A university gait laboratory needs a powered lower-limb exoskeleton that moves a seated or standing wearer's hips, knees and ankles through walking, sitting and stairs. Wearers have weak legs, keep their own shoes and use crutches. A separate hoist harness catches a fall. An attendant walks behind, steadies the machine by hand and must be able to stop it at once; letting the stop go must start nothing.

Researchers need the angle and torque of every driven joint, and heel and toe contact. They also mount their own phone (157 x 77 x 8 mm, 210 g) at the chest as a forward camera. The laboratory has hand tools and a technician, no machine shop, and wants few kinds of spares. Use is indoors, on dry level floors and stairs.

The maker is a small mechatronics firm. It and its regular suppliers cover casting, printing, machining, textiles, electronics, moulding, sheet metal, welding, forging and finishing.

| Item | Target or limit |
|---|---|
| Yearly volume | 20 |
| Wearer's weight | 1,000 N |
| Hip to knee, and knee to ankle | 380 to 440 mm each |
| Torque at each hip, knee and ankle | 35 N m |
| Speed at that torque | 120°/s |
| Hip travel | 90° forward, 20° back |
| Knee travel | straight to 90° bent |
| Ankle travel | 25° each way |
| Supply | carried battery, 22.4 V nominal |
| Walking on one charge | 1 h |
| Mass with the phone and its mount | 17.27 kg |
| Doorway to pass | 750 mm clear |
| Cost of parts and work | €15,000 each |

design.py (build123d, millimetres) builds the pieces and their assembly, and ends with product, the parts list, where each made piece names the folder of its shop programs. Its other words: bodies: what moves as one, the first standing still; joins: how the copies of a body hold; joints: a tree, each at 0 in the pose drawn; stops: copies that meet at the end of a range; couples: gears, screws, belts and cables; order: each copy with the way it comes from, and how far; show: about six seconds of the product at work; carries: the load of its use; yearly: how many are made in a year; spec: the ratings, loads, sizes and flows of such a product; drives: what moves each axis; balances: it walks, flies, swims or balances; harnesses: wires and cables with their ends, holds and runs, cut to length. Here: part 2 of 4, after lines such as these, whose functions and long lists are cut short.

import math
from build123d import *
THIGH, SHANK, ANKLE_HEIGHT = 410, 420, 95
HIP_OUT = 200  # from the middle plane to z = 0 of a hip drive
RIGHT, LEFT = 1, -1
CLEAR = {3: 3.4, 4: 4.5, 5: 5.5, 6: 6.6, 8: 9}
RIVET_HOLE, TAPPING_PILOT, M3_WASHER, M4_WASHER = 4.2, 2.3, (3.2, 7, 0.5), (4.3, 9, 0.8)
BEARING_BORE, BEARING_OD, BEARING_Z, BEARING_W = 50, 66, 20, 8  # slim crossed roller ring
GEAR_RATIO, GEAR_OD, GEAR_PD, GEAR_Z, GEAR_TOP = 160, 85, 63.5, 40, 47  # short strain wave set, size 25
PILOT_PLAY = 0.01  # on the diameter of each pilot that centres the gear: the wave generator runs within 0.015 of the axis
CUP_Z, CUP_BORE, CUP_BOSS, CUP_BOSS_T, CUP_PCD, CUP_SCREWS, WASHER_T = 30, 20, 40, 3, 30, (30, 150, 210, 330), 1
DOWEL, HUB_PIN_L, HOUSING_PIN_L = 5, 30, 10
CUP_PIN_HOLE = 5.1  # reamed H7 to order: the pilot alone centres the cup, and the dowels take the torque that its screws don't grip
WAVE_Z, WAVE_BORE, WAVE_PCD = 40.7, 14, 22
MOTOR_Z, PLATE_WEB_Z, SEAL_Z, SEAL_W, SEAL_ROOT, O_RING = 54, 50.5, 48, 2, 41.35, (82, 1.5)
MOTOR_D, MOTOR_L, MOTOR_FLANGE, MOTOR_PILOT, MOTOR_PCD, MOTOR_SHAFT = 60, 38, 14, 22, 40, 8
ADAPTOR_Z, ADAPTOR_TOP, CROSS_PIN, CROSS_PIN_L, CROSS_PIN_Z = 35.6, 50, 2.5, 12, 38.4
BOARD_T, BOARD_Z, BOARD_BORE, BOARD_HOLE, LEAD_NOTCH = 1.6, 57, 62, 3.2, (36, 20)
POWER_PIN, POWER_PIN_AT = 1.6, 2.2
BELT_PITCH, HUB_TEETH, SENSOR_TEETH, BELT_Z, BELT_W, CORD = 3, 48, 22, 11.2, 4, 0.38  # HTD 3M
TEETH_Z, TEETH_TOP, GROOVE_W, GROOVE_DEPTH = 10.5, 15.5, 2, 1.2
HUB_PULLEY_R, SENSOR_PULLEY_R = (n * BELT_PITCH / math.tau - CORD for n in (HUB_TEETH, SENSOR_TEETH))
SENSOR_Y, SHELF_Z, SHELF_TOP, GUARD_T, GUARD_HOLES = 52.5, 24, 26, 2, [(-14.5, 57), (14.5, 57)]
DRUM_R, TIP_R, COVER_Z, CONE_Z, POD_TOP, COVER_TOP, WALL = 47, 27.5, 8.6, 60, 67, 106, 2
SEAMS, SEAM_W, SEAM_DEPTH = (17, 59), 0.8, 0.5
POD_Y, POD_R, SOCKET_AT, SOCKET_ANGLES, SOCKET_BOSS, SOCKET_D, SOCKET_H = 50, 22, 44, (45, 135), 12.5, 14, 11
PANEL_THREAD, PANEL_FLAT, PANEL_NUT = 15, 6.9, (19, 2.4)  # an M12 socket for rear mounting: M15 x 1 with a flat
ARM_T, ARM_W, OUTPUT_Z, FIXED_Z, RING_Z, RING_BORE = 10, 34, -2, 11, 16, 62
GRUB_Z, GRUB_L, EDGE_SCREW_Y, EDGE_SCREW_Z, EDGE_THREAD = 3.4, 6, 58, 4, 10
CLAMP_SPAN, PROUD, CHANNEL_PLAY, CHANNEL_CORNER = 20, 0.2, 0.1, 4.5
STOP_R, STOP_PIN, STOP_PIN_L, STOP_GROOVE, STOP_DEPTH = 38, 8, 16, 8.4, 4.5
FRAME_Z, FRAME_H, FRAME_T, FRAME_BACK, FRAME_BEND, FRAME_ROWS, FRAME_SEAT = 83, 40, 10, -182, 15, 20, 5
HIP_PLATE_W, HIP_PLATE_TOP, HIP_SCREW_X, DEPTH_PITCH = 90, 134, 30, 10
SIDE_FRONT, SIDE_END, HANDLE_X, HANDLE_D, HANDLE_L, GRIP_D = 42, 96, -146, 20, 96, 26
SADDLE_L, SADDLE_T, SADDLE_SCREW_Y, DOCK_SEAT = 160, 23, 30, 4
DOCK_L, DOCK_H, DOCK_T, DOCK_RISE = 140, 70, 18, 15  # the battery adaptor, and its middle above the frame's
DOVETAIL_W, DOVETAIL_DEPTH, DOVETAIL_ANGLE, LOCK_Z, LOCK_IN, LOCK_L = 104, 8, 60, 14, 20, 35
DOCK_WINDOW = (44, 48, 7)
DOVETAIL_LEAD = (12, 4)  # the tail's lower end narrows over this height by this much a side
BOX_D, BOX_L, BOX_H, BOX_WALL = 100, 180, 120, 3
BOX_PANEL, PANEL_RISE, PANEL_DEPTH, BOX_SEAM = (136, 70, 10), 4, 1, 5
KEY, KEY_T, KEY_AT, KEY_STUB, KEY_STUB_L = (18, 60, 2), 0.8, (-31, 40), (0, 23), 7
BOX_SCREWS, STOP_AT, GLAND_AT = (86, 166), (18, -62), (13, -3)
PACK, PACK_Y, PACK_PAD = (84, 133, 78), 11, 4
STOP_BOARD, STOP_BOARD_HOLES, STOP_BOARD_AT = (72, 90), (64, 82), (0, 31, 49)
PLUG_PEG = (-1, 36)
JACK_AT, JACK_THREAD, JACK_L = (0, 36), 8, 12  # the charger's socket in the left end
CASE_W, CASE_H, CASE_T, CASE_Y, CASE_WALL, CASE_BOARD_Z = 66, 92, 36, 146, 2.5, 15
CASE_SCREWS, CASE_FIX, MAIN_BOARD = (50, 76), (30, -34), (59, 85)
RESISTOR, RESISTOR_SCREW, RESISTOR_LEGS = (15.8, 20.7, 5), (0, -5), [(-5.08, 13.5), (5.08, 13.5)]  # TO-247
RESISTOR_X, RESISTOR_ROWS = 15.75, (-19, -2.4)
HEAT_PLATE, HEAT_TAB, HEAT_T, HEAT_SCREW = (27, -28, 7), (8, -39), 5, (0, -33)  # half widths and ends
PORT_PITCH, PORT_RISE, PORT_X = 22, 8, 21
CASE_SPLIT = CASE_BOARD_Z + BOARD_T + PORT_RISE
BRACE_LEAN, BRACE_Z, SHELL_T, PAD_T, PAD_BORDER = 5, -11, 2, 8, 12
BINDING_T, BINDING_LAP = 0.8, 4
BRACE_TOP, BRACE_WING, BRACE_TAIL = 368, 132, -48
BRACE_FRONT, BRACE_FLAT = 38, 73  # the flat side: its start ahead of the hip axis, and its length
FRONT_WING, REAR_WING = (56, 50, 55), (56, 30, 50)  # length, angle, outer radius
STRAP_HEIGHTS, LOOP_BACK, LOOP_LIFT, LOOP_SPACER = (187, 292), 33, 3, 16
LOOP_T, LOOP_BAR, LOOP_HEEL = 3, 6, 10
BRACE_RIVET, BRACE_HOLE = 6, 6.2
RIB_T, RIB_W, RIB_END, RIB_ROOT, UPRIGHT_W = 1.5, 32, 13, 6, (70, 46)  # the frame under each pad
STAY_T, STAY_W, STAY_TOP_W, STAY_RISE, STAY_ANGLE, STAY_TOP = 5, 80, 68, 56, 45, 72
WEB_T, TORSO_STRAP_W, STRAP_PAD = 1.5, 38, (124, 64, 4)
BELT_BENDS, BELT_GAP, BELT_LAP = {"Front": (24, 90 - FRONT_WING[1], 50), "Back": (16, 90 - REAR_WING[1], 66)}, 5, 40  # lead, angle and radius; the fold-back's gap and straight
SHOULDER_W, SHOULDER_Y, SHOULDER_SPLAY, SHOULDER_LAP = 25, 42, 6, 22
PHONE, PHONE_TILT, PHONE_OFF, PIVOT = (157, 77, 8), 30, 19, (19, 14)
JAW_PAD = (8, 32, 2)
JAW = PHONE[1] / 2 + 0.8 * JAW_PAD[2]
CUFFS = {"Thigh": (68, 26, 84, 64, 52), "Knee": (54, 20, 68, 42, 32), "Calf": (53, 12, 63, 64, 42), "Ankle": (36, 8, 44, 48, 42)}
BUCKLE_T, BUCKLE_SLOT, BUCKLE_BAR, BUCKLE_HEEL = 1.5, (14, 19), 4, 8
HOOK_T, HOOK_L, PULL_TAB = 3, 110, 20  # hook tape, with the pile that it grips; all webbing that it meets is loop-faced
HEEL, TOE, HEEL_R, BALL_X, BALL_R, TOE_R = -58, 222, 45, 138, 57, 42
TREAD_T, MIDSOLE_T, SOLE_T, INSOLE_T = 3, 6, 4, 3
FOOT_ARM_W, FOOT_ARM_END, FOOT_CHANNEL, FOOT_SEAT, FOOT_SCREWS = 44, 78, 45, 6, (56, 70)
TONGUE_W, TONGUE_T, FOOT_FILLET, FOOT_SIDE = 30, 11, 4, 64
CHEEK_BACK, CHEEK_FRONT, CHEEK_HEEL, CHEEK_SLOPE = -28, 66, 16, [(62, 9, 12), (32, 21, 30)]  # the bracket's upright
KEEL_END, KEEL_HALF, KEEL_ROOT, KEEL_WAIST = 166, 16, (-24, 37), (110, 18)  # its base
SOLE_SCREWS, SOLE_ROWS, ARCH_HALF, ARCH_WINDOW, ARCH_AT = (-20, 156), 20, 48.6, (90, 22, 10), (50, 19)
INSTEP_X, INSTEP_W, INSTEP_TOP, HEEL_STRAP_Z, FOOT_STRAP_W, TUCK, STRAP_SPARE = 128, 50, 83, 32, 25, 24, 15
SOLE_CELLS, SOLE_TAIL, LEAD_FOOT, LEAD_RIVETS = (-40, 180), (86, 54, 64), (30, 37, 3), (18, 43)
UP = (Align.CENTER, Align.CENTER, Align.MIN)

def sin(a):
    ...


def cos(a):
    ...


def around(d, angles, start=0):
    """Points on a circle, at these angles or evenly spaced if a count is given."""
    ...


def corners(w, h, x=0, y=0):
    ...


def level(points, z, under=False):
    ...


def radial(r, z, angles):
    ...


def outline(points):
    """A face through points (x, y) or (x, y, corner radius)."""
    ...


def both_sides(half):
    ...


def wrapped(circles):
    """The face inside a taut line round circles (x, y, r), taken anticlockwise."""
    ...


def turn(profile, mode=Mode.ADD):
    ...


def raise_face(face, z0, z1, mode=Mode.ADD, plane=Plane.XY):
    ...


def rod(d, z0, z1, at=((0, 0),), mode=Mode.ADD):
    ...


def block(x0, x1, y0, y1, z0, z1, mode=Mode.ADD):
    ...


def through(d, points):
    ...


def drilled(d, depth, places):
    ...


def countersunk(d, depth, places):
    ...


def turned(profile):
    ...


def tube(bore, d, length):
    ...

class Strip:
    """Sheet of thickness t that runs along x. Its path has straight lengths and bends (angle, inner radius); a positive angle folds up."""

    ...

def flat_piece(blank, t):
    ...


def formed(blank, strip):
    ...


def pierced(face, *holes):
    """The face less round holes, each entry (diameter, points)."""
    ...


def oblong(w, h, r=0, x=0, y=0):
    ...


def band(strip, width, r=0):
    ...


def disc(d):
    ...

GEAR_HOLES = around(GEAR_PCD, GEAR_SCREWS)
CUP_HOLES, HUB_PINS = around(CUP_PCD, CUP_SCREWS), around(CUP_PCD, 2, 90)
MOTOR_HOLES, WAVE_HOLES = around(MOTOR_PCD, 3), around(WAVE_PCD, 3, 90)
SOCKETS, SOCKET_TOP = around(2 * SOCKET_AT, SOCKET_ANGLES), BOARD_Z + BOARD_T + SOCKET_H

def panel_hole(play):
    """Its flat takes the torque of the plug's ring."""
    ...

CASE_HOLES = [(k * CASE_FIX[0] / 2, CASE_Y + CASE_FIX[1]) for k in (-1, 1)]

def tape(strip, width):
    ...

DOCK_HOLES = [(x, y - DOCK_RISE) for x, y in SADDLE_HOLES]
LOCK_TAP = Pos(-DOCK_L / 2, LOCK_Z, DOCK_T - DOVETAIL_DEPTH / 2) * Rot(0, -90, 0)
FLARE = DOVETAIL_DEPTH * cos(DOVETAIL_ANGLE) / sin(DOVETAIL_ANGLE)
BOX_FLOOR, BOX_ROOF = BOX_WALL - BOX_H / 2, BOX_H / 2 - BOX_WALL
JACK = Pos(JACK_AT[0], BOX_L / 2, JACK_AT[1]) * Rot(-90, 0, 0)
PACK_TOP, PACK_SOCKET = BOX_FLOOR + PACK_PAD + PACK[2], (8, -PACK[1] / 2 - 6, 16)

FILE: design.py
def make_battery_adaptor():
    floor = DOCK_T - DOVETAIL_DEPTH
    with BuildPart() as dock:
        raise_face(oblong(DOCK_L, DOCK_H, 5), 0, DOCK_T)
        raise_face(outline(both_sides([(DOVETAIL_W / 2 + FLARE, floor), (DOVETAIL_W / 2, DOCK_T)])), -DOCK_H, DOCK_H, Mode.SUBTRACT, Plane.XZ)
        through(CLEAR[5], DOCK_HOLES)
        rod(10, DOCK_SEAT, DOCK_T, DOCK_HOLES, Mode.SUBTRACT)
        drilled(4, LOCK_IN, [LOCK_TAP])
        raise_face(oblong(*DOCK_WINDOW), 0, floor, Mode.SUBTRACT)
    return dock.part


def make_battery_box():
    front, inside = BOX_D / 2, BOX_D / 2 - BOX_WALL
    ledge, neck = DOCK_RISE + DOCK_H / 2, DOVETAIL_W / 2 - 0.5
    board_holes = corners(*STOP_BOARD_HOLES, *STOP_BOARD_AT[:2])
    tail = lambda half: outline([(front, -half), (front + DOVETAIL_DEPTH, -half - FLARE, 0.6), (front + DOVETAIL_DEPTH, half + FLARE, 0.6), (front, half)])
    low, (lead, narrower) = ledge - DOCK_H, DOVETAIL_LEAD
    with BuildPart() as box:
        raise_face(oblong(BOX_D, BOX_L, 4), -BOX_H / 2, BOX_H / 2)
        fillet(box.edges().group_by(Axis.Z)[-1], 2)
        raise_face(oblong(2 * inside, BOX_L - 2 * BOX_WALL, 1.5), -BOX_H / 2, BOX_ROOF, Mode.SUBTRACT)
        rod(10, BOX_FLOOR, BOX_ROOF, corners(*BOX_SCREWS))
        drilled(TAPPING_PILOT, 13, level(corners(*BOX_SCREWS), BOX_FLOOR, True))
        rod(7, STOP_BOARD_AT[2], BOX_ROOF, board_holes)
        drilled(TAPPING_PILOT, 9, level(board_holes, STOP_BOARD_AT[2], True))
        side = PACK[0] / 2 + 0.3
        for k in (-1, 1):  # ribs cradle the cells on all sides
            rib = outline([(k * x, z) for x, z in ((inside, BOX_FLOOR + 1), (side, BOX_FLOOR + 9), (side, PACK_TOP), (side - 5, PACK_TOP), (inside, PACK_TOP + 20))])
            for y in (PACK_Y - 45, PACK_Y + 45):
                raise_face(rib, -y - 1.5, -y + 1.5, plane=Plane.XZ)
            for y in (PACK_Y - PACK[1] / 2 - 1.8, PACK_Y + PACK[1] / 2 + 1.8):
                raise_face(oblong(10, 3, x=k * (inside - 5), y=y), BOX_FLOOR + 16, PACK_TOP)
        raise_face(tail(neck), low + lead, ledge)
        loft([Pos(0, 0, low) * tail(neck - narrower), Pos(0, 0, low + lead) * tail(neck)], ruled=True)
        raise_face(outline([(front + DOVETAIL_DEPTH - 2, low), (front + DOVETAIL_DEPTH + 1, low), (front + DOVETAIL_DEPTH + 1, low + lead)]), -BOX_L, BOX_L, Mode.SUBTRACT, Plane.XZ)
        raise_face(oblong(*BOX_PANEL, y=PANEL_RISE), -front, PANEL_DEPTH - front, Mode.SUBTRACT, Plane.YZ)
        seam = oblong(BOX_L + 2, BOX_H + 2) - oblong(BOX_L - 2 * SEAM_DEPTH, BOX_H + 4, 1.5, y=-2 - SEAM_DEPTH)
        raise_face(seam, BOX_SEAM - front, BOX_SEAM + SEAM_W - front, Mode.SUBTRACT, Plane.YZ)
        drilled(JACK_THREAD + 0.3, BOX_WALL, [JACK])
        drilled(6.5, BOX_WALL, [Pos(*KEY_AT, BOX_H / 2) * Pos(*KEY_STUB)])
        block(front, front + DOVETAIL_DEPTH, -DOCK_L / 2 + 6, DOCK_L / 2 - 6, ledge, ledge + 5)
        block(front + 1.6, front + DOVETAIL_DEPTH, DOCK_L / 2 - LOCK_IN, DOCK_L / 2, DOCK_RISE + LOCK_Z - 2.3, DOCK_RISE + LOCK_Z + 2.3, Mode.SUBTRACT)  # for the lock screw
        drilled(22.3, BOX_WALL, level([STOP_AT], BOX_H / 2))  # panel hole of IEC 60947-5-1
        drilled(12.3, BOX_WALL, [Pos(GLAND_AT[0], -BOX_L / 2, GLAND_AT[1]) * Rot(90, 0, 0)])  # gland M12 x 1.5
    return box.part


def make_battery_lid():
    return flat_piece(pierced(oblong(BOX_D - 2 * BOX_WALL - 0.6, BOX_L - 2 * BOX_WALL - 0.6, 1.5), (3.2, corners(*BOX_SCREWS))), BOX_WALL)


def make_cell_pad():
    return flat_piece(oblong(PACK[0] - 30, PACK[1] - 10, 5), PACK_PAD + 2)  # squeezed by a third


def make_stop_board():
    return flat_piece(pierced(oblong(*STOP_BOARD, 2), (BOARD_HOLE, corners(*STOP_BOARD_HOLES)), (3, [PLUG_PEG])), BOARD_T)


# The controller's sockets: battery, left leg and right leg at the rear, external CAN in front
PORTS = [(-1, PORT_PITCH), (-1, 0), (-1, -PORT_PITCH), (1, -PORT_PITCH)]
PORT_MOUTHS = [Plane((k * (CASE_W / 2 + 2), y, CASE_SPLIT), (0, k, 0), (k, 0, 0)).location for k, y in PORTS]
RESISTORS = [Pos(k * RESISTOR_X, y) * Rot(0, 0, 90 * k) for y in RESISTOR_ROWS for k in (-1, 1)]  # their legs meet in the middle


def heat_plate_outline(gap=0):
    (half, low, high), (tab, foot) = HEAT_PLATE, HEAT_TAB
    return outline(both_sides([(tab + gap, foot - gap, 2), (tab + gap, low - gap, 2), (half + gap, low - gap, 2), (half + gap, high + gap, 2)]))


def make_heat_plate():
    """Takes up a stop's heat from the four brake resistors and passes it on to the hip plate"""
    taps = [tuple((place * Pos(*RESISTOR_SCREW)).position)[:2] for place in RESISTORS]
    return flat_piece(pierced(heat_plate_outline(), (3, taps), (CLEAR[3], [HEAT_SCREW])), HEAT_T)


def make_controller_case():
    with BuildPart() as case:
        raise_face(oblong(CASE_W, CASE_H, 6), 0, CASE_SPLIT)
        raise_face(oblong(CASE_W - 2 * CASE_WALL, CASE_H - 2 * CASE_WALL, 3.5), 3, CASE_SPLIT, Mode.SUBTRACT)
        rod(7, 0, CASE_BOARD_Z, corners(*CASE_SCREWS))
        drilled(TAPPING_PILOT, 7.8, level(corners(*CASE_SCREWS), CASE_BOARD_Z))
        through(CLEAR[4], [(x, y - CASE_Y) for x, y in CASE_HOLES])
        raise_face(heat_plate_outline(0.5), 0, 3, Mode.SUBTRACT)
        drilled(SOCKET_D + 0.5, 6, PORT_MOUTHS)
    return case.part


LID_SEAT = CASE_BOARD_Z + 9.2


def make_controller_lid():
    with BuildPart() as lid:
        raise_face(oblong(CASE_W, CASE_H, 6), CASE_SPLIT, CASE_T)
        fillet(lid.edges().group_by(Axis.Z)[-1], 3)
        raise_face(oblong(CASE_W - 2 * CASE_WALL, CASE_H - 2 * CASE_WALL, 3.5), CASE_SPLIT, CASE_T - CASE_WALL, Mode.SUBTRACT)
        rod(7, CASE_BOARD_Z + BOARD_T, CASE_T - 1, corners(*CASE_SCREWS))
        rod(9, LID_SEAT - 2.5, CASE_T - 1, corners(*CASE_SCREWS))
        through(3.2, corners(*CASE_SCREWS))
        rod(6.2, LID_SEAT, CASE_T, corners(*CASE_SCREWS), Mode.SUBTRACT)
        drilled(SOCKET_D + 0.5, 6, PORT_MOUTHS)
    return lid.part


def make_main_board():
    pins = [(side * PORT_X, y + k * POWER_PIN_AT) for side, y in PORTS[1:] for k in (-1, 1)] + corners(2 * POWER_PIN_AT, 2 * POWER_PIN_AT, -PORT_X, PORT_PITCH)
    legs = [tuple((place * Pos(*leg)).position)[:2] for place in RESISTORS for leg in RESISTOR_LEGS]
    return flat_piece(pierced(oblong(*MAIN_BOARD, 3), (BOARD_HOLE, corners(*CASE_SCREWS)), (POWER_PIN, pins + legs), (6.5, [HEAT_SCREW])), BOARD_T)


# ======== Torso brace, in the frame of a hip drive
BRACE_PLANE = Pos(0, 0, BRACE_Z) * Rot(-BRACE_LEAN, 0, 0)
STAY_Z = FIXED_Z + FRAME_SEAT - FRAME_T
STAY_FOOT = Plane((0, FRAME_Z - FRAME_H / 2, STAY_Z), (0, 1, 0), (0, 0, -1)).location


def stay_strip(slope=0):
    return Strip(STAY_T, STAY_RISE, (STAY_ANGLE, STAY_T), slope, (BRACE_LEAN - STAY_ANGLE, STAY_T), STAY_TOP)


STAY = stay_strip((BRACE_PLANE.inverse() * STAY_FOOT * stay_strip().at(4, z=STAY_T)).position.Z / sin(STAY_ANGLE - BRACE_LEAN))
STAY_RIVETS = corners(42, 48, STAY_TOP - 31)


def stay_blank():
    half = [(0, STAY_W / 2, 4), (FRAME_H - 2, STAY_W / 2, 4), (FRAME_H + 4, STAY_TOP_W / 2, 4), (STAY.length, STAY_TOP_W / 2, 8)]
    face = outline([*half, *[(x, -y, r) for x, y, r in half[::-1]]])
    return pierced(face, (CLEAR[5], corners(FRAME_ROWS, 2 * HIP_SCREW_X, FRAME_H / 2)), (BRACE_HOLE, [(STAY.marks[4] + x, y) for x, y in STAY_RIVETS])), STAY


def make_brace_stay():
    return formed(*stay_blank())


def brace_strip(t, under, border):
    (a, front, ra), (b, rear, rb) = FRONT_WING, REAR_WING
    return Strip(t, a - border, (front, ra - under - t), BRACE_FLAT, (rear, rb - under - t), b - border)


SHELL, PAD, RIB = brace_strip(SHELL_T, 0, PAD_BORDER), brace_strip(PAD_T, SHELL_T, 0), brace_strip(RIB_T, SHELL_T, LOOP_BACK - RIB_END)
LOOP_EDGE = LOOP_BACK - PAD_BORDER


def brace_outline(strip, b, side):
    """A wing round the ribs, and a tongue that runs down past the hip."""
    front, rear, end = strip.marks[2], strip.marks[3], strip.length
    points = [(0, BRACE_WING + b, 34 - b), (0, BRACE_TOP - b, 36 - b), (end, BRACE_TOP - b, 36 - b), (end, 14 + b / 2, 60 - b), (rear + 20 - b / 2, BRACE_TAIL + b, 50 - b),
              (front + 16 + b, BRACE_TAIL + b, 40 - b), (front + 5 + b, BRACE_WING - 26 + 0.8 * b, 44 + b)]
    return outline([(x, side * y, r) for x, y, r in points])


def brace_holes(strip, edge, side):
    """For the stay's rivets, then for the loops'."""
    stay = [(BRACE_PLANE.inverse() * STAY_FOOT * STAY.at(4, x, y)).position for x, y in STAY_RIVETS]
    return [(strip.marks[2] + BRACE_FRONT - p.X, side * p.Y) for p in stay] + [(x, side * y) for x in (edge, strip.length - edge) for y in STRAP_HEIGHTS]


def shell_blank(side):
    return pierced(brace_outline(SHELL, PAD_BORDER, side), (BRACE_HOLE, brace_holes(SHELL, LOOP_EDGE, side))), SHELL


def torso_frame_blank(side):
    """An upright with a rib for each pair of straps: the hip's torque goes from the stay to the loops in metal, and the shell only spreads the pressure."""
    (low, high), h, middle = STRAP_HEIGHTS, RIB_W / 2, RIB.marks[2] + BRACE_FLAT / 2

    def flank(k, end):
        foot, head = (middle + k * w / 2 for w in UPRIGHT_W)
        return [(foot, low - RIB_W, RIB_ROOT), (foot, low - h, 1), (end, low - h, 10), (end, low + h, 10), (foot, low + h, 1), (foot, low + 2.5 * h, 30),
                (head, high - h, RIB_ROOT), (end, high - h, 10), (end, high + h, 10)]

    face = outline([(x, side * y, r) for x, y, r in flank(1, RIB.length) + flank(-1, 0)[::-1]])
    return pierced(face, (BRACE_HOLE, brace_holes(RIB, RIB_END, side))), RIB


def pad_blank(side):
    return brace_outline(PAD, 0, side), PAD


def make_right_torso_shell():
    return formed(*shell_blank(RIGHT))


def make_left_torso_shell():
    return formed(*shell_blank(LEFT))


def make_right_torso_pad():
    return formed(*pad_blank(RIGHT))


def make_left_torso_pad():
    return formed(*pad_blank(LEFT))


def make_right_torso_frame():
    return formed(*torso_frame_blank(RIGHT))


def make_left_torso_frame():
    return formed(*torso_frame_blank(LEFT))


def make_pad_binding(side):
    """Tape folded over the pad's edge."""
    def grown(wider, thicker):
        strip = brace_strip(PAD_T + 2 * thicker, SHELL_T - thicker, -wider)
        return Pos(-wider, 0, -thicker) * formed(Pos(wider, 0) * offset(brace_outline(PAD, 0, side), wider), strip)

    outside, opening, fold = grown(BINDING_T, BINDING_T), grown(-BINDING_LAP, 2 * BINDING_T), formed(*pad_blank(side))
    with BuildPart() as binding:
        add(outside)
        add(opening, mode=Mode.SUBTRACT)
        add(fold, mode=Mode.SUBTRACT)
    return binding.part


def inward(side):
    """From a drive's frame to one whose x runs back and whose z runs inboard."""
    return Rot(0, 180, 0) if side == RIGHT else Rot(180, 0, 0)


def on_brace(strip, side, depth=0):
    return BRACE_PLANE * inward(side) * Pos(0, 0, depth) * strip.at(2, BRACE_FRONT).inverse()


def loop_place(end, side, height):
    """It turns on its rivet until its strap runs level."""
    y, z = side * height, -LOOP_LIFT - LOOP_T
    seat = on_brace(SHELL, side) * (SHELL.at(0, LOOP_EDGE, y, z) * Rot(0, 0, 180) if end == "Front" else SHELL.at(5, -LOOP_EDGE, y, z))
    return seat * Rot(0, 0, -math.degrees(math.atan(Plane(seat).x_dir.Y / Plane(seat).y_dir.Y)))


def belt_start(end, height):
    """Where a torso strap leaves its right loop, standing upright."""
    loop = Plane(loop_place(end, RIGHT, height) * Pos(BUCKLE_SLOT[1] + 1, 0, (LOOP_T + BELT_GAP) / 2))
    return Plane(loop.origin, loop.x_dir, (loop.z_dir.X, 0, loop.z_dir.Z)).location


def torso_strap_blank(end, height):
    """One length of webbing from loop to loop, with both ends folded back onto itself."""
    lead, angle, r = BELT_BENDS[end]
    reach = (belt_start(end, height) * Strip(WEB_T, lead, (angle, r)).at(2)).position.Z + HIP_OUT
    half = (BELT_LAP, (-angle, r + WEB_T + BELT_GAP), lead, (-180, BELT_GAP / 2), lead, (angle, r))
    strip = Strip(WEB_T, *half, 2 * reach, *half[::-1])
    return band(strip, TORSO_STRAP_W), strip


def make_front_strap():
    return formed(*torso_strap_blank("Front", STRAP_HEIGHTS[1]))


def make_back_strap():
    return formed(*torso_strap_blank("Back", STRAP_HEIGHTS[1]))


def make_front_waist_strap():
    return formed(*torso_strap_blank("Front", STRAP_HEIGHTS[0]))


def make_back_waist_strap():
    return formed(*torso_strap_blank("Back", STRAP_HEIGHTS[0]))


def make_belt_hook_tape(end):
    lead, angle, r = BELT_BENDS[end]
    return tape(Strip(BELT_GAP, BELT_LAP, (-angle, r + WEB_T), lead - LOOP_BAR), TORSO_STRAP_W)


def pad_seat(end, height):
    """Where a pad lies on the inside of its strap, in the right hip drive's frame."""
    lead, angle, r = BELT_BENDS[end]
    return (belt_start(end, height) * Strip(WEB_T, lead, (angle, r)).at(2, z=WEB_T)).position


def shoulder_strap_blank():
    """The camera's harness: from the upper front pad over a shoulder to the upper back pad."""
    span = pad_seat("Front", STRAP_HEIGHTS[1]).X - pad_seat("Back", STRAP_HEIGHTS[1]).X - 2 * STRAP_PAD[2]
    chest, blade = 32, 13
    path = lambda slope: (60, (chest, 60), 270, (180 - chest - blade, 50), slope, (blade, 200))
    slope = (span - Strip(WEB_T, *path(0)).at(6).position.Z) / sin(blade)
    strip = Strip(WEB_T, *path(slope), Strip(WEB_T, *path(slope)).at(6).position.X)
    return band(strip, SHOULDER_W), strip


def make_shoulder_strap():
    return formed(*shoulder_strap_blank())


def make_strap_pad():
    return flat_piece(oblong(*STRAP_PAD[:2], 26), STRAP_PAD[2])


def make_camera_clip():
    """Hooks over the upper front strap and its pad: x forward, y up, z across."""
    top, grip = STRAP_PAD[1] / 2, STRAP_PAD[2] + WEB_T
    with BuildPart() as clip:
        hook = [(4, -top, 1), (4, top + 3, 2), (-grip - 2.5, top + 3, 2), (-grip - 2.5, -top - 5), (-grip - 1, -top - 5), (0.8 - grip, -top - 1), (0.8 - grip, -top), (-grip, -top),
                (-grip, top), (0, top), (0, -top)]
        raise_face(outline(hook), -18, 18)
        raise_face(wrapped([(3, PIVOT[1] - 9, 1), (*PIVOT, 6), (3, PIVOT[1] + 9, 1)]), -7, 7)
        block(6, 30, -top, top, -3.1, 3.1, Mode.SUBTRACT)
        through(CLEAR[5], [PIVOT])
    return clip.part


def make_camera_cradle():
    """Its origin is the tilt screw; sprung jaws with rubber pads hold the phone by its long edges."""
    back, face, half = PHONE_OFF - PHONE[2] / 2, PHONE_OFF + PHONE[2] / 2, PHONE[1] / 2
    jaw = [(back - 8, JAW + 2, 2), (face + 2.5, JAW + 2, 0.8), (face + 2.5, half + 0.4), (face + 0.5, half - 0.8), (face - 0.6, half - 0.8), (face - 1.4, half), (face - 1.4, JAW), (back - 5, JAW),
           (back - 5, half - 2), (back, half - 2)]
    with BuildPart() as cradle:
        raise_face(outline([*jaw, *[(p[0], -p[1], *p[2:]) for p in jaw[::-1]]]), -17, 17)
        raise_face(wrapped([(0, 0, 6), (back - 7, -7, 1), (back - 7, 7, 1)]), -3, 3)
        through(CLEAR[5], [(0, 0)])
    return cradle.part


def make_jaw_pad():
    return flat_piece(oblong(*JAW_PAD[:2]), JAW_PAD[2])


# ======== Foot
SOLE_Z = TREAD_T + MIDSOLE_T
SOLE_TOP, INSTEP_HALF, TOE_END = SOLE_Z + SOLE_T, BALL_R + 0.5, TOE + 0.5
TONGUE_TOP = ANKLE_HEIGHT - FOOT_CHANNEL - CHANNEL_CORNER
TONGUE_TAPS = [Pos(0, FOOT_SIDE, ANKLE_HEIGHT - y) * Rot(-90, 0, 0) for y in FOOT_SCREWS]
LAYER = WEB_T + HOOK_T  # of webbing hooked onto webbing
LEAD_HOLES = corners(LEAD_RIVETS[0], 2 * LEAD_RIVETS[1], SOLE_TAIL[0])
SOLE_HOLES = [(x, k * SOLE_ROWS / 2) for x in SOLE_SCREWS for k in (-1, 1)]  # at the keel's ends, where it and the plate bend least
TUCK_RIVET, RIVET_SPAN = 11, 26  # from a strap's end, and across the instep strap
RIVET_IN = WEB_T + TUCK - TUCK_RIVET
SOLE_RIVETS = [*corners(RIVET_SPAN, 2 * (INSTEP_HALF - RIVET_IN), INSTEP_X), (TOE_END - RIVET_IN, 0)]


def sole_outline():
    return wrapped([(HEEL + HEEL_R, 0, HEEL_R), (BALL_X, 0, BALL_R), (TOE - TOE_R, 0, TOE_R), (BALL_X, 0, BALL_R)])


def make_footplate():
    with BuildPart() as plate:
        raise_face(sole_outline(), 0, SOLE_T)
        for k in (-1, 1):  # the arch is lightened, and its edge clears the bracket's fillet
            raise_face(oblong(*ARCH_WINDOW, ARCH_AT[0], k * ARCH_AT[1]), 0, SOLE_T, Mode.SUBTRACT)
            raise_face(outline([(0, k * ARCH_HALF), (CHEEK_FRONT, k * ARCH_HALF, 10), (CHEEK_FRONT + 16, k * BALL_R), (0, k * BALL_R)]), 0, SOLE_T, Mode.SUBTRACT)
        through(RIVET_HOLE, SOLE_RIVETS + LEAD_HOLES)
        countersunk(4, SOLE_T, level(SOLE_HOLES, SOLE_T))
    return plate.part


def make_tread():
    """Unbroken, with a lug under the bracket's upright."""
    edge = FOOT_SIDE - FOOT_SEAT
    with BuildSketch() as face:
        add(sole_outline())
        add(oblong(CHEEK_FRONT - CHEEK_BACK, edge, 2, (CHEEK_FRONT + CHEEK_BACK) / 2, edge / 2))
        fillet([v for v in face.vertices() if round(v.X, 2) in (CHEEK_BACK, CHEEK_FRONT) and v.Y < edge - 4], 3)
        add(oblong(TONGUE_W, FOOT_SIDE, 2, y=FOOT_SIDE / 2))
    return flat_piece(face.sketch, TREAD_T)


def make_midsole():
    with BuildPart() as midsole:
        raise_face(sole_outline(), 0, MIDSOLE_T)
        notches = [foot_base_outline(1), oblong(2 * TUCK + 6, FOOT_STRAP_W + 2, 2, TOE_END), oblong(LEAD_FOOT[0] + 20, 2 * TUCK + 6, 2, SOLE_TAIL[0], INSTEP_HALF)]
        for notch in notches + [oblong(INSTEP_W + 2, 2 * TUCK + 6, 2, INSTEP_X, k * INSTEP_HALF) for k in (-1, 1)]:
            raise_face(notch, 0, MIDSOLE_T, Mode.SUBTRACT)  # for the bracket, the straps' ends and the lead's strain relief
    return midsole.part


def make_insole():
    return flat_piece(pierced(sole_outline(), (8, SOLE_RIVETS + LEAD_HOLES)), INSOLE_T)


def foot_base_outline(gap=0, hand=1):
    back, front, end, half, edge = CHEEK_BACK - gap, CHEEK_FRONT + gap, KEEL_END + gap, KEEL_HALF + gap, FOOT_SIDE
    points = [(back, -half, 3), (front, KEEL_ROOT[0] - gap, 60), (end, -half, 6), (end, half, 6), (KEEL_WAIST[0], KEEL_WAIST[1] + gap, 60), (front, KEEL_ROOT[1] + gap, 16), (front, edge), (back, edge)]
    return outline([(hand * p[0], *p[1:]) for p in points])


def cheek_outline(hand):
    points = [(CHEEK_BACK, 0), (KEEL_END, 0), (KEEL_END, SOLE_Z), *CHEEK_SLOPE, (TONGUE_W / 2, TONGUE_TOP), (-TONGUE_W / 2, TONGUE_TOP), (CHEEK_BACK, CHEEK_HEEL)]
    return outline([(hand * p[0], *p[1:]) for p in points])


def foot_bracket(side):
    """An angle whose base runs on through the midsole as a keel, and takes the ankle's torque to the ball of the foot.
    y runs outboard and z up from the floor, so the right foot's toe lies toward -x."""
    inside, hand = FOOT_SIDE - TONGUE_T, -side
    with BuildPart() as bracket:
        raise_face(foot_base_outline(hand=hand), TREAD_T, TONGUE_TOP)
        raise_face(outline([(-50, SOLE_Z), (inside, SOLE_Z, FOOT_FILLET), (inside, ANKLE_HEIGHT), (-50, ANKLE_HEIGHT)]), -TOE, TOE, Mode.SUBTRACT, Plane.YZ)
        raise_face(cheek_outline(hand), -FOOT_SIDE, FOOT_SIDE, Mode.INTERSECT, Plane.XZ)
        for k in (-1, 1):
            raise_face(oblong(100, 100, x=k * (TONGUE_W / 2 + 50)), -FOOT_SIDE, FOOT_SEAT - FOOT_SIDE, Mode.SUBTRACT, Plane.XZ)
        through(4, [(hand * x, y) for x, y in SOLE_HOLES])
        drilled(6, TONGUE_T, TONGUE_TAPS)
    return bracket.part


def make_right_foot_bracket():
    return foot_bracket(RIGHT)


def make_left_foot_bracket():
    return foot_bracket(LEFT)


def instep_strip(lift):
    """From under one edge of the plate, over the shoe, to its far shoulder."""
    shoulder, crown = (50, 25), (40, 20 + lift)
    slope = (INSTEP_HALF - FOOT_STRAP_W / 2 - shoulder[1] * (1 - cos(shoulder[0])) - crown[1] * sin(crown[0])) / sin(shoulder[0])
    rise = INSTEP_TOP + lift - SOLE_Z - WEB_T - shoulder[1] * sin(shoulder[0]) - slope * cos(shoulder[0]) - crown[1] * (1 - cos(crown[0]))
    return Strip(WEB_T, TUCK, (90, WEB_T), rise, shoulder, slope, crown, FOOT_STRAP_W, crown, slope)


def instep_strap_blank(lift=0):
    strip = instep_strip(lift)
    return pierced(band(strip, INSTEP_W), (RIVET_HOLE, [(TUCK_RIVET, k * RIVET_SPAN / 2) for k in (-1, 1)])), strip


def toe_strap_blank():
    rise, cap, crown = 24, (56, 28), (34, 30)
    slope = (INSTEP_TOP + 2 * LAYER - SOLE_Z - WEB_T - rise - cap[1] * sin(cap[0]) - crown[1] * (1 - cos(crown[0]))) / cos(cap[0])
    path = (TUCK, (90, WEB_T), rise, cap, slope, crown)
    strip = Strip(WEB_T, *path, TOE_END - WEB_T - TUCK + Strip(WEB_T, *path).at(6).position.X - INSTEP_X + INSTEP_W / 2 + STRAP_SPARE)
    return pierced(band(strip, FOOT_STRAP_W), (RIVET_HOLE, [(TUCK_RIVET, 0)])), strip

def heel_strap_blank():
    lap, side, (angle, r) = INSTEP_W + STRAP_SPARE, 116, (9, 40)
    heel = (INSTEP_HALF + HOOK_T / 2 + 2 * WEB_T - (r + WEB_T) * (1 - cos(angle)) - side * sin(angle)) / cos(angle) - WEB_T
    strip = Strip(WEB_T, lap, (angle, r), side, (180 - 2 * angle, heel), side, (angle, r), INSTEP_W)
    return band(strip, FOOT_STRAP_W), strip


def make_instep_strap():
    return formed(*instep_strap_blank())


def make_instep_flap():
    return formed(*instep_strap_blank(LAYER))


def make_instep_hook_tape():
    slope, (angle, r) = instep_strip(LAYER).path[4:6]
    return tape(Strip(HOOK_T, slope, (angle, r - HOOK_T), FOOT_STRAP_W, (angle, r - HOOK_T), slope), INSTEP_W)


def make_foot_hook_tape():
    return tape(Strip(HOOK_T, INSTEP_W + STRAP_SPARE - 10), FOOT_STRAP_W)


def make_toe_strap():
    return formed(*toe_strap_blank())


def make_heel_strap():
    return formed(*heel_strap_blank())


# ======== Bought parts
HEADS = {"ISO4762": {3: (5.5, 3, 2.5), 4: (7, 4, 3), 5: (8.5, 5, 4)},  # diameter, height, key
         "ISO7380": {3: (5.7, 1.65, 2), 4: (7.6, 2.2, 2.5), 5: (9.5, 2.75, 3), 6: (10.5, 3.3, 4), 8: (14, 4.4, 5)},
         "ISO10642": {3: (6.72, 0, 2), 4: (8.96, 0, 2.5), 6: (13.44, 0, 4)}}


def make_screw(standard, d, length):
    across, high, key = HEADS[standard][d]
    r = across / 2
    head = {"ISO4762": [(d / 2, 0), (r, 0), (r, 0.9 * high), (0.9 * r, high)],
            "ISO7380": [(d / 2, 0), (r, 0), (r, 0.15 * high), (0.75 * r, 0.75 * high, d / 2), (0.46 * r, high)],
            "ISO10642": [(d / 2, d / 2 - r), (r, 0)]}[standard]
    with BuildPart() as screw:
        turn([(0, -length), (0.39 * d, -length), (d / 2, 0.12 * d - length), *head, (0, high)])
        with BuildSketch(Plane.XY.offset(high)):
            RegularPolygon(key / 2, 6, major_radius=False)
        extrude(amount=-0.55 * key, mode=Mode.SUBTRACT)
    return screw.part


def make_tapping_screw(length):
    with BuildPart() as screw:
        turn([(0, -length), (0.3, -length), (1.45, 2.3 - length), (1.45, 0), (2.75, 0), (2.75, 1.4), (1.8, 2.4), (0, 2.4)])
        block(-1.5, 1.5, -0.4, 0.4, 1.1, 3, Mode.SUBTRACT)
        block(-0.4, 0.4, -1.5, 1.5, 1.1, 3, Mode.SUBTRACT)
    return screw.part


def make_rivet(grip):
    head = [(2, 0), (3.5, 0), (2.6, 2.2, 2), (0, 2.4)]
    return turned([*head, *[(p[0], -grip - p[1], *p[2:]) for p in head[::-1]]])


def make_brace_rivet(grip):
    """The flat head lies under the pad; the outer head is set."""
    r = BRACE_RIVET / 2
    return turned([(0, 1.2), (5.4, 1.2), (5.75, 0.8), (5.75, 0), (r, 0), (r, -grip), (5, -grip), (3.8, -grip - 2.6, 3), (0, -grip - 3)])


def make_grub_screw():
    with BuildPart() as screw:
        turn([(0, -GRUB_L), (1.15, -GRUB_L), (1.5, 0.35 - GRUB_L), (1.5, 0), (0, 0)])
        with BuildSketch():
            RegularPolygon(0.75, 6, major_radius=False)
        extrude(amount=-1.8, mode=Mode.SUBTRACT)
    return screw.part


def make_pin(d, length):
    return turned([(0, 0), (0.4 * d, 0), (d / 2, 0.1 * d), (d / 2, length - 0.1 * d), (0.4 * d, length), (0, length)])


def make_nut(d, flats, high):
    with BuildPart() as nut:
        with BuildSketch():
            RegularPolygon(flats / 2, 6, major_radius=False)
        extrude(amount=high)
        Hole(d / 2)
    return nut.part


def make_lock_nut():
    with BuildPart() as nut:
        add(make_nut(4, 8, 4.7))
        turn([(0, 4), (3.75, 4), (3.75, 5.6), (3.2, 6.2), (0, 6.2)])
        through(5, [(0, 0)])
    return nut.part


def make_cross_pin():
    r, end = CROSS_PIN / 2, -CROSS_PIN_L
    with BuildPart() as pin:
        turn([(r - 0.5, 0), (r - 0.25, 0), (r, -0.5), (r, end + 0.5), (r - 0.25, end), (r - 0.5, end)])
        block(-0.15, 0.15, -CROSS_PIN, 0, end, 0, Mode.SUBTRACT)
    return pin.part


def make_lock_screw():
    with BuildPart() as screw:
        turn([(0, -LOCK_L), (1.5, -LOCK_L), (2, 0.5 - LOCK_L), (2, 0), (4, 0), (4, 6), (8, 6), (8, 9.5), (0, 9.5)])
        rod(1.2, 6, 10, around(16.4, 18), Mode.SUBTRACT)
    return screw.part


def bearing_ring(bore, outside):
    a, b, c = bore / 2, outside / 2, 0.4
    return turned([(a + c, 0), (b - c, 0), (b, c), (b, BEARING_W - c), (b - c, BEARING_W), (a + c, BEARING_W), (a, BEARING_W - c), (a, c)])


def make_bearing_outer_ring():
    return bearing_ring(58.1, BEARING_OD)


def make_bearing_inner_ring():
    return bearing_ring(BEARING_BORE, 58)


def make_circular_spline():
    r, c = GEAR_OD / 2, 0.5
    with BuildPart() as ring:
        turn([(GEAR_PD / 2 + 0.05, GEAR_Z), (r - c, GEAR_Z), (r, GEAR_Z + c), (r, GEAR_TOP - c), (r - c, GEAR_TOP), (GEAR_PD / 2 + 0.05, GEAR_TOP)])  # 322 fine teeth
        through(CLEAR[3], GEAR_HOLES)
    return ring.part


def make_flexspline():
    r, boss = GEAR_PD / 2 - 0.1, CUP_BOSS / 2
    with BuildPart() as cup:
        turn([(CUP_BORE / 2 + 0.3, CUP_Z), (boss, CUP_Z), (boss, CUP_Z + 1.2), (r, CUP_Z + 1.2, 2), (r, GEAR_TOP), (r - 0.7, GEAR_TOP), (r - 0.7, CUP_Z + 1.8, 1.4),
              (boss, CUP_Z + 1.8), (boss, CUP_Z + CUP_BOSS_T), (CUP_BORE / 2, CUP_Z + CUP_BOSS_T), (CUP_BORE / 2, CUP_Z + 0.3)])  # 320 fine teeth
        through(CLEAR[5], CUP_HOLES)
        through(CUP_PIN_HOLE, HUB_PINS)
    return cup.part


WAVE_SEAT = GEAR_TOP - 3


def make_wave_generator():
    r = GEAR_PD / 2 - 0.9
    with BuildPart() as plug:
        turn([(WAVE_BORE / 2, WAVE_Z), (r, WAVE_Z), (r, GEAR_TOP), (r - 1.9, GEAR_TOP), (r - 1.9, GEAR_TOP - 2), (r - 4.7, GEAR_TOP - 2), (r - 4.7, GEAR_TOP),
              (WAVE_BORE / 2 + 0.3, GEAR_TOP), (WAVE_BORE / 2, GEAR_TOP - 0.3)])
        with Locations(*level(around(2 * r - 6.6, 23), GEAR_TOP - 2.3)):
            Sphere(1.8)  # balls of the thin bearing
        through(CLEAR[3], WAVE_HOLES)
        rod(6.2, WAVE_Z, WAVE_SEAT, WAVE_HOLES, Mode.SUBTRACT)
    return plug.part


def make_motor_stator():
    r, top, pilot = MOTOR_D / 2, MOTOR_Z + MOTOR_FLANGE, (MOTOR_PILOT - PILOT_PLAY) / 2
    with BuildPart() as stator:
        turn([(4.05, MOTOR_Z - 2), (pilot, MOTOR_Z - 2), (pilot, MOTOR_Z), (r, MOTOR_Z), (r, top), (25, top), (25, top + 19), (4.05, top + 19)])
        with Locations((0, 0, top + 1)):
            with PolarLocations(20, 12):
                Box(12, 2, 20, align=UP, mode=Mode.SUBTRACT)  # between the coils
        drilled(4, 8, level(MOTOR_HOLES, MOTOR_Z, True))
    return stator.part


def make_motor_rotor():
    r, low, top = MOTOR_D / 2, MOTOR_Z + MOTOR_FLANGE + 1, MOTOR_Z + MOTOR_L
    with BuildPart() as rotor:
        turn([(0, ADAPTOR_Z), (3.6, ADAPTOR_Z), (MOTOR_SHAFT / 2, ADAPTOR_Z + 0.4), (MOTOR_SHAFT / 2, top - 3), (25.6, top - 3), (25.6, low), (r, low), (r, top, 2), (0, top)])
        drilled(CROSS_PIN, 10, radial(5, CROSS_PIN_Z, [0]))
    return rotor.part


POT_R, POT_TOP, POT_SHAFT = 6.35, SHELF_TOP + 11, 3


def make_potentiometer():
    with BuildPart() as pot:
        turn([(POT_SHAFT / 2 + 0.03, SHELF_Z - 2.6), (3, SHELF_Z - 2.6), (3, SHELF_TOP), (POT_R, SHELF_TOP), (POT_R, POT_TOP), (0, POT_TOP), (0, POT_TOP - 3), (POT_SHAFT / 2 + 0.03, POT_TOP - 3)])
    return pot.part


def make_potentiometer_shaft():
    with BuildPart() as shaft:
        rod(POT_SHAFT, BELT_Z, POT_TOP - 3.1)
        block(1, 2, -2, 2, BELT_Z - 1, BEARING_Z, Mode.SUBTRACT)
    return shaft.part


def make_sensor_pulley():
    r, top = SENSOR_PULLEY_R, BELT_Z + BELT_W
    with BuildPart() as pulley:
        turn([(0, BELT_Z - 0.1), (r, BELT_Z - 0.1), (r, top + 0.1), (r + 1.3, top + 0.1), (r + 1.3, top + 0.5), (3.2, top + 0.5), (3.2, BEARING_Z), (0, BEARING_Z)])
        rod(GROOVE_W, BELT_Z - 0.1, top + 0.1, around(2 * r - 0.6, SENSOR_TEETH), Mode.SUBTRACT)
        raise_face(disc(POT_SHAFT) & oblong(4, 4, x=-1), BELT_Z - 1, BEARING_Z, Mode.SUBTRACT)
    return pulley.part


def make_sensor_belt():
    with BuildPart() as belt:
        for back, mode in ((1.2, Mode.ADD), (0, Mode.SUBTRACT)):
            raise_face(wrapped([(0, 0, HUB_PULLEY_R + back), (0, SENSOR_Y, SENSOR_PULLEY_R + back)]), BELT_Z, BELT_Z + BELT_W, mode)
    return belt.part


def make_gauge_bridge():
    with BuildPart() as foil:
        block(-18, 18, -3, 3, 0, 0.8)
        block(-4, 4, -1.5, 1.5, 0.8, 1)
    return foil.part


def make_sole_sensors(side):
    """Foil and lead meet in a moulded strain relief, which clasps the plate's edge and is riveted under it."""
    (tail, edge, end), (wide, start, t) = SOLE_TAIL, LEAD_FOOT
    cells = sorted(side * (tail - x) for x in SOLE_CELLS)
    with BuildPart() as foil:
        rod(28, 0, 0.4, [(x, 0) for x in cells])
        block(*cells, -4, 4, 0, 0.4)
        block(-4, 4, 0, edge, 0, 0.4)
        block(-6, 6, edge, end, -SOLE_T - t, INSOLE_T)
        block(-wide / 2, wide / 2, start, edge, -SOLE_T - t, -SOLE_T)
        through(RIVET_HOLE, [(k * LEAD_RIVETS[0] / 2, LEAD_RIVETS[1]) for k in (-1, 1)])
    return foil.part


def make_drive_socket():
    shoulder = POD_TOP - WALL - SOCKET_TOP
    with BuildPart() as socket:
        raise_face(panel_hole(0), shoulder, 0)
        rod(17.4, shoulder - 2, shoulder)  # with a sealing ring in its face
        rod(SOCKET_D, -SOCKET_H, shoulder)
        rod(POWER_PIN - 0.2, -SOCKET_H - BOARD_T - 1, -SOCKET_H, around(2 * POWER_PIN_AT, 2))
        rod(12, -8, 0, mode=Mode.SUBTRACT)  # M12 x 1
    return socket.part


def make_socket_nut():
    with BuildPart() as nut:
        add(tube(PANEL_THREAD, *PANEL_NUT))
        through(1.8, around(PANEL_NUT[0], 4, 45))
    return nut.part


def make_guard_screw():
    with BuildPart() as screw:
        turn([(0, -10), (1.1, -10), (1.5, -9), (1.5, -1.3), (2.8, 0), (0, 0)])
        block(-1.3, 1.3, -0.4, 0.4, -1.2, 0, Mode.SUBTRACT)
        block(-0.4, 0.4, -1.3, 1.3, -1.2, 0, Mode.SUBTRACT)
    return screw.part


def make_controller_socket():
    with BuildPart() as socket:
        rod(SOCKET_D, -10, 0)
        block(-7.5, 7.5, -PORT_RISE, 7.5, -20, -8)
        rod(12, -8, 0, mode=Mode.SUBTRACT)  # M12 x 1
    return socket.part


INLET_L = 9


def make_battery_inlet():
    with BuildPart() as inlet:
        rod(SOCKET_D, -10, 0)
        block(-7.5, 7.5, -PORT_RISE, 7.5, -20, -8)
        turn([(5, 0), (6, 0), (6, INLET_L - 0.6), (5.4, INLET_L), (5, INLET_L)])  # M12 x 1
        rod(1.5, 0, INLET_L - 2, around(5.6, 5, 90))
    return inlet.part


RING_TOP, ELBOW_Z, ELBOW_REACH, PLUG_REACH, SOLE_PLUG_REACH, TAIL_D, MARKER_L = 11, 19, 34, 42, 20, 8.6, 14
PLUG_COLLAR = [(0, 5), (5.5, 5), (5.5, 8), (4.5, 8), (4.5, RING_TOP)]  # the coupling ring is captive behind it


def make_plug_ring():
    with BuildPart() as ring:
        turn([(0, -7), (5.4, -7), (6, -6.4), (6, 0), (7, 0), (7.5, 0.5), (7.5, RING_TOP - 0.5), (7, RING_TOP), *PLUG_COLLAR[::-1]])
        rod(1.4, 3, RING_TOP, around(15.6, 12), Mode.SUBTRACT)
    return ring.part


def make_battery_plug_ring():
    """The coupling nut, with the insert whose sleeves shroud the live contacts."""
    with BuildPart() as ring:
        turn([(0, -7), (4.5, -7), (4.5, 0), (6, 0), (6, -7), (7, -7), (7.5, -6.5), (7.5, RING_TOP - 0.5), (7, RING_TOP), *PLUG_COLLAR[::-1]])
        rod(1.6, -7, 0, around(5.6, 5, 90), Mode.SUBTRACT)
        rod(1.4, 3, RING_TOP, around(15.6, 12), Mode.SUBTRACT)
    return ring.part


def make_elbow_plug():
    with BuildPart() as plug:
        turn([*PLUG_COLLAR, (6.8, RING_TOP), (6.8, ELBOW_Z + 7.5, 1), (0, ELBOW_Z + 7.5)])
        neck = ELBOW_REACH - MARKER_L
        add(Pos(0, 0, ELBOW_Z) * Rot(0, 90, 0) * turned([(0, 0), (6, 0), (6, neck - 4), (TAIL_D / 2, neck), (TAIL_D / 2, ELBOW_REACH), (0, ELBOW_REACH)]))
    return plug.part


def make_straight_plug():
    neck = PLUG_REACH - MARKER_L
    return turned([*PLUG_COLLAR, (6.8, RING_TOP), (6.5, neck - 4), (TAIL_D / 2, neck), (TAIL_D / 2, PLUG_REACH), (0, PLUG_REACH)])


def make_sole_plug():
    return turned([*PLUG_COLLAR, (6.8, RING_TOP), (6.8, RING_TOP + 4), (3, SOLE_PLUG_REACH), (0, SOLE_PLUG_REACH)])


def make_socket_cap():
    return turned([(0, -6), (6, -6), (6, 0), (7.5, 0), (7.5, 4, 1), (0, 4)])


def make_marker():
    return tube(TAIL_D, TAIL_D + 1.2, MARKER_L)


def make_o_ring():
    with BuildPart() as ring:
        Torus(sum(O_RING) / 2, O_RING[1] / 2)
    return ring.part


def make_grip():
    return turned([(HANDLE_D / 2, 0), (GRIP_D / 2, 0, 1), (GRIP_D / 2, HANDLE_L - 2, 2), (HANDLE_D / 2, HANDLE_L - 2)])


def make_cell_stack():
    pitch = PACK[1] / 7
    with BuildPart() as pack:
        raise_face(oblong(PACK[0] - 2, PACK[1] - 2), 0, PACK[2])
        for k in range(-3, 4):
            raise_face(oblong(PACK[0], pitch - 0.2, 2, y=k * pitch), 0, PACK[2] - 3)
        block(-30, 30, -PACK[1] / 2 + 4, -PACK[1] / 2 + 44, PACK[2], PACK[2] + 5)  # protection board
        x, y, z = PACK_SOCKET
        block(x, x + 16, y - 4.5, y + 8, z - 8.5, z + 8.5)  # XT60 outlet
    return pack.part


STOP_DEEP, STOP_STROKE = 24, 4


def make_stop_button_body():
    return turned([(0, -STOP_DEEP), (10.5, -STOP_DEEP), (10.5, -12), (11, -12), (11, 0), (17.5, 0), (17.5, 9, 1), (12.1, 9), (12.1, 2), (0, 2)])


def make_stop_button_head():
    with BuildPart() as head:
        turn([(0, 2 + STOP_STROKE), (12, 2 + STOP_STROKE), (12, 13.2), (17.5, 13.2), (19.5, 29, 2), (0, 30)])
        rod(3, 22, 31, around(40.6, 12), Mode.SUBTRACT)
    return head.part


def make_start_key():
    with BuildPart() as key:
        raise_face(oblong(*KEY), 0, KEY_T)
        rod(12, KEY_T, KEY_T + 0.4, [(0, -20), (0, 0)])  # start and off
        rod(4, KEY_T, KEY_T + 0.4, [KEY_STUB])  # lamp
        rod(6, -KEY_STUB_L, 0, [KEY_STUB])  # its leads are potted here
    return key.part


def make_charge_socket():
    r = JACK_THREAD / 2
    return turned([(0, -JACK_L), (r, -JACK_L), (r, 0), (5.5, 0), (5.5, 1.5), (5, 2), (2.9, 2), (2.9, -7.5), (1.25, -7.5), (1.25, 0), (0, 0)])  # barrel plug 5.5 x 2.5


def make_brake_resistor():
    under = CASE_BOARD_Z - HEAT_T
    with BuildPart() as resistor:
        raise_face(oblong(*RESISTOR[:2]), 0, RESISTOR[2])
        through(3.6, [RESISTOR_SCREW])
        for x, y in RESISTOR_LEGS:
            block(x - 0.6, x + 0.6, 0, y, 2.4, 3.2)
            block(x - 0.6, x + 0.6, y - 0.4, y + 0.4, 2.4, under + BOARD_T + 1.5)
            block(x - 1.2, x + 1.2, y - 0.4, y + 0.4, under - 2, under)
    return resistor.part


def make_gland():
    with BuildPart() as gland:
        add(make_nut(8, 14, 4.6))
        add(Pos(0, 0, 8) * make_nut(8, 14, 6))
        turn([(BATTERY_LEAD_D / 2, -6), (6, -6), (6, 9), (6.8, 9), (6.8, 19, 2.5), (BATTERY_LEAD_D / 2, 19)])
    return gland.part


def make_phone():
    with BuildPart() as phone:
        raise_face(oblong(*PHONE[:2], 11), -PHONE[2] / 2, PHONE[2] / 2)
        fillet(phone.edges().filter_by(Plane.XY), 2.5)
        raise_face(oblong(26, 11, 5, 57, 26), 0, PHONE[2] / 2 + 1.2)
        drilled(7, 0.6, level([(50, 26), (64, 26)], PHONE[2] / 2 + 1.2))
    return phone.part


# ======== The list of pieces
ALU, SHEET_ALU, STAINLESS, BLACK, BRIGHT = "aluminium 7075-T6", "aluminium 5052-H32", "stainless steel 304", "black anodised", "stainless steel"
pieces = {}


def made(material, finish, *names, **more):
    for name in names:
        pieces[name] = {"folder": name.lower().replace(" ", "_"), "material": material, "finish": finish, **more}


def bought(name, what, material, finish, grams, *threads):
    pieces[name] = {"bought": what, "material": material, "finish": finish, "grams": grams, **({"threads": list(threads)} if threads else {})}


def thread(male, d, pitch, z0, z1, at=(0, 0)):
    return {"male": male, "d": d, "pitch": pitch, "from": [*at, z0], "to": [*at, z1]}


made(ALU, BLACK, "Fixed arm", "Hip plate", "Thigh arm", "Shank arm", "Foot arm", "Extension bar", "Battery adaptor", "Footplate", "Right foot bracket", "Left foot bracket")
made(ALU, "aluminium", "Gear housing", "Output hub", "Hub pulley", "Motor plate", "Hub cap", "Rear bar", "Handle", "Cuff bracket", "Strap loop", "Right torso frame", "Left torso frame")
made("stainless steel 303", BRIGHT, "Input adaptor")
made(STAINLESS, BRIGHT, "Cup washer", "Cuff buckle")
made(SHEET_ALU, "aluminium", "Side bar", "Heat plate")
made(SHEET_ALU, BLACK, "Brace stay")
made(SHEET_ALU, "#d8d6cc paint", "Battery lid")
made("PA12", "black plastic", "Right drive cover", "Left drive cover", "Sensor mount", "Belt guard", "Controller case", "Controller lid", "Camera clip", "Camera cradle")
made("PA12", "#d8d6cc plastic", "Battery box")
made("PA12", "#e8dcc0 plastic", "Saddle")
made(ALU, "#5c5a50 paint", *[f"{size} cuff" for size in CUFFS])
made("ABS", "#3c3b36 plastic", *[f"{size} leaf" for size in CUFFS], flexible=True)
made("foam", "#303234 plastic", *[f"{size} liner" for size in CUFFS], "Cell pad", "Midsole")
made("fabric", "#1c1c1c plastic", *[f"{size} strap" for size in CUFFS], "Front strap", "Back strap", "Front waist strap", "Back waist strap", "Shoulder strap",
     "Instep strap", "Instep flap", "Toe strap", "Heel strap", "Strap tail")
made("felt", "#242424 plastic", "Strap pad")
made("ABS", "#2e2630 plastic", "Right torso shell", "Left torso shell")
made("foam", "#56708e plastic", "Right torso pad", "Left torso pad")
made("rubber", "black rubber", "Tread", "Insole", "Jaw pad")
made("FR4", "green", "Joint board", "Main board", "Stop board")

BEARING = "crossed roller bearing 50 x 66 x 8, sealed both sides, 6.2 kN"
GEAR = "strain wave reducer, short cup component set 25, 160 to 1, rated 47 N m, momentary 152 N m, boss drilled and reamed to order"
MOTOR = "flat brushless motor 60 x 38, 24 V 100 W, 0.29 N m, stall 4 N m, 4300 rpm, Hall sensors, winding thermistor, cross-drilled shaft"
POT = "contactless potentiometer 12.7 mm, 3.3 V, 360 degrees without a dead band, two ball bearings, M6 bush"
STOP = "emergency stop button 22 mm, 40 mm head, short body, twist release, 3 NC, 24 V 2 A"
PLUG = "circular cable plug M12 hybrid, 6 pins (2 x 16 A, 4 x 0.5 A), 50 V, "
SOCKET = "circular board socket M12 hybrid, 6 pins (2 x 16 A, 4 x 0.5 A), 50 V, "
POWER = "M12 power, L-coded, 5 pins of 16 A, 63 V, "
GLAND = "brass cable gland M12 x 1.5, cable 3 to 7 mm, IP68"
bought("Bearing outer ring", BEARING, "bearing steel", "ground steel", 45)
bought("Bearing inner ring", BEARING, "bearing steel", "ground steel", 39)
bought("Circular spline", GEAR, "cast iron", "grey steel", 113)
bought("Flexspline", GEAR, "alloy steel", "bright steel", 38)
bought("Wave generator", GEAR, "bearing steel", "bright steel", 89)
bought("Motor stator", MOTOR, "aluminium, steel and copper", "aluminium", 225, *[thread(False, 4, 0.7, MOTOR_Z, MOTOR_Z + 8, p) for p in MOTOR_HOLES])
bought("Motor rotor", MOTOR, "steel", "blackened steel", 130)
for name, size, grams in (("Stop pin", (STOP_PIN, STOP_PIN_L), 6.3), ("Hub pin", (DOWEL, HUB_PIN_L), 4.6), ("Housing pin", (DOWEL, HOUSING_PIN_L), 1.5)):
    bought(name, "hardened dowel pin {} m6 x {}, steel, ISO 8734".format(*size), "hardened steel, 60 HRC", "ground steel", grams)
bought("Cross pin", "slotted spring pin ISO 8752 2.5 x 12, heavy duty, 4.38 kN", "spring steel", "blackened steel", 0.27)
bought("Potentiometer", POT, "aluminium", "blue plastic", 7, thread(True, 6, 0.5, SHELF_TOP, SHELF_Z - 2.6))
bought("Potentiometer shaft", POT, "stainless steel", BRIGHT, 1.2)
bought("Potentiometer nut", "panel nut M6 x 0.5, 8 across flats", "brass", "brass", 0.5, thread(False, 6, 0.5, 0, 2))
bought("Sensor pulley", "timing pulley HTD 3M, 22 teeth, 4 mm belt, one flange, D bore 3", "acetal", "white plastic", 2)
bought("Sensor belt", "timing belt HTD 3M, 4 wide, endless, 213 long", "rubber", "black rubber", 2)
bought("Gauge bridge", "strain gauge sensor, full bridge of four 350 ohm grids on one foil, sealed under silicone", "polyimide", "#c8862a plastic", 0.3)
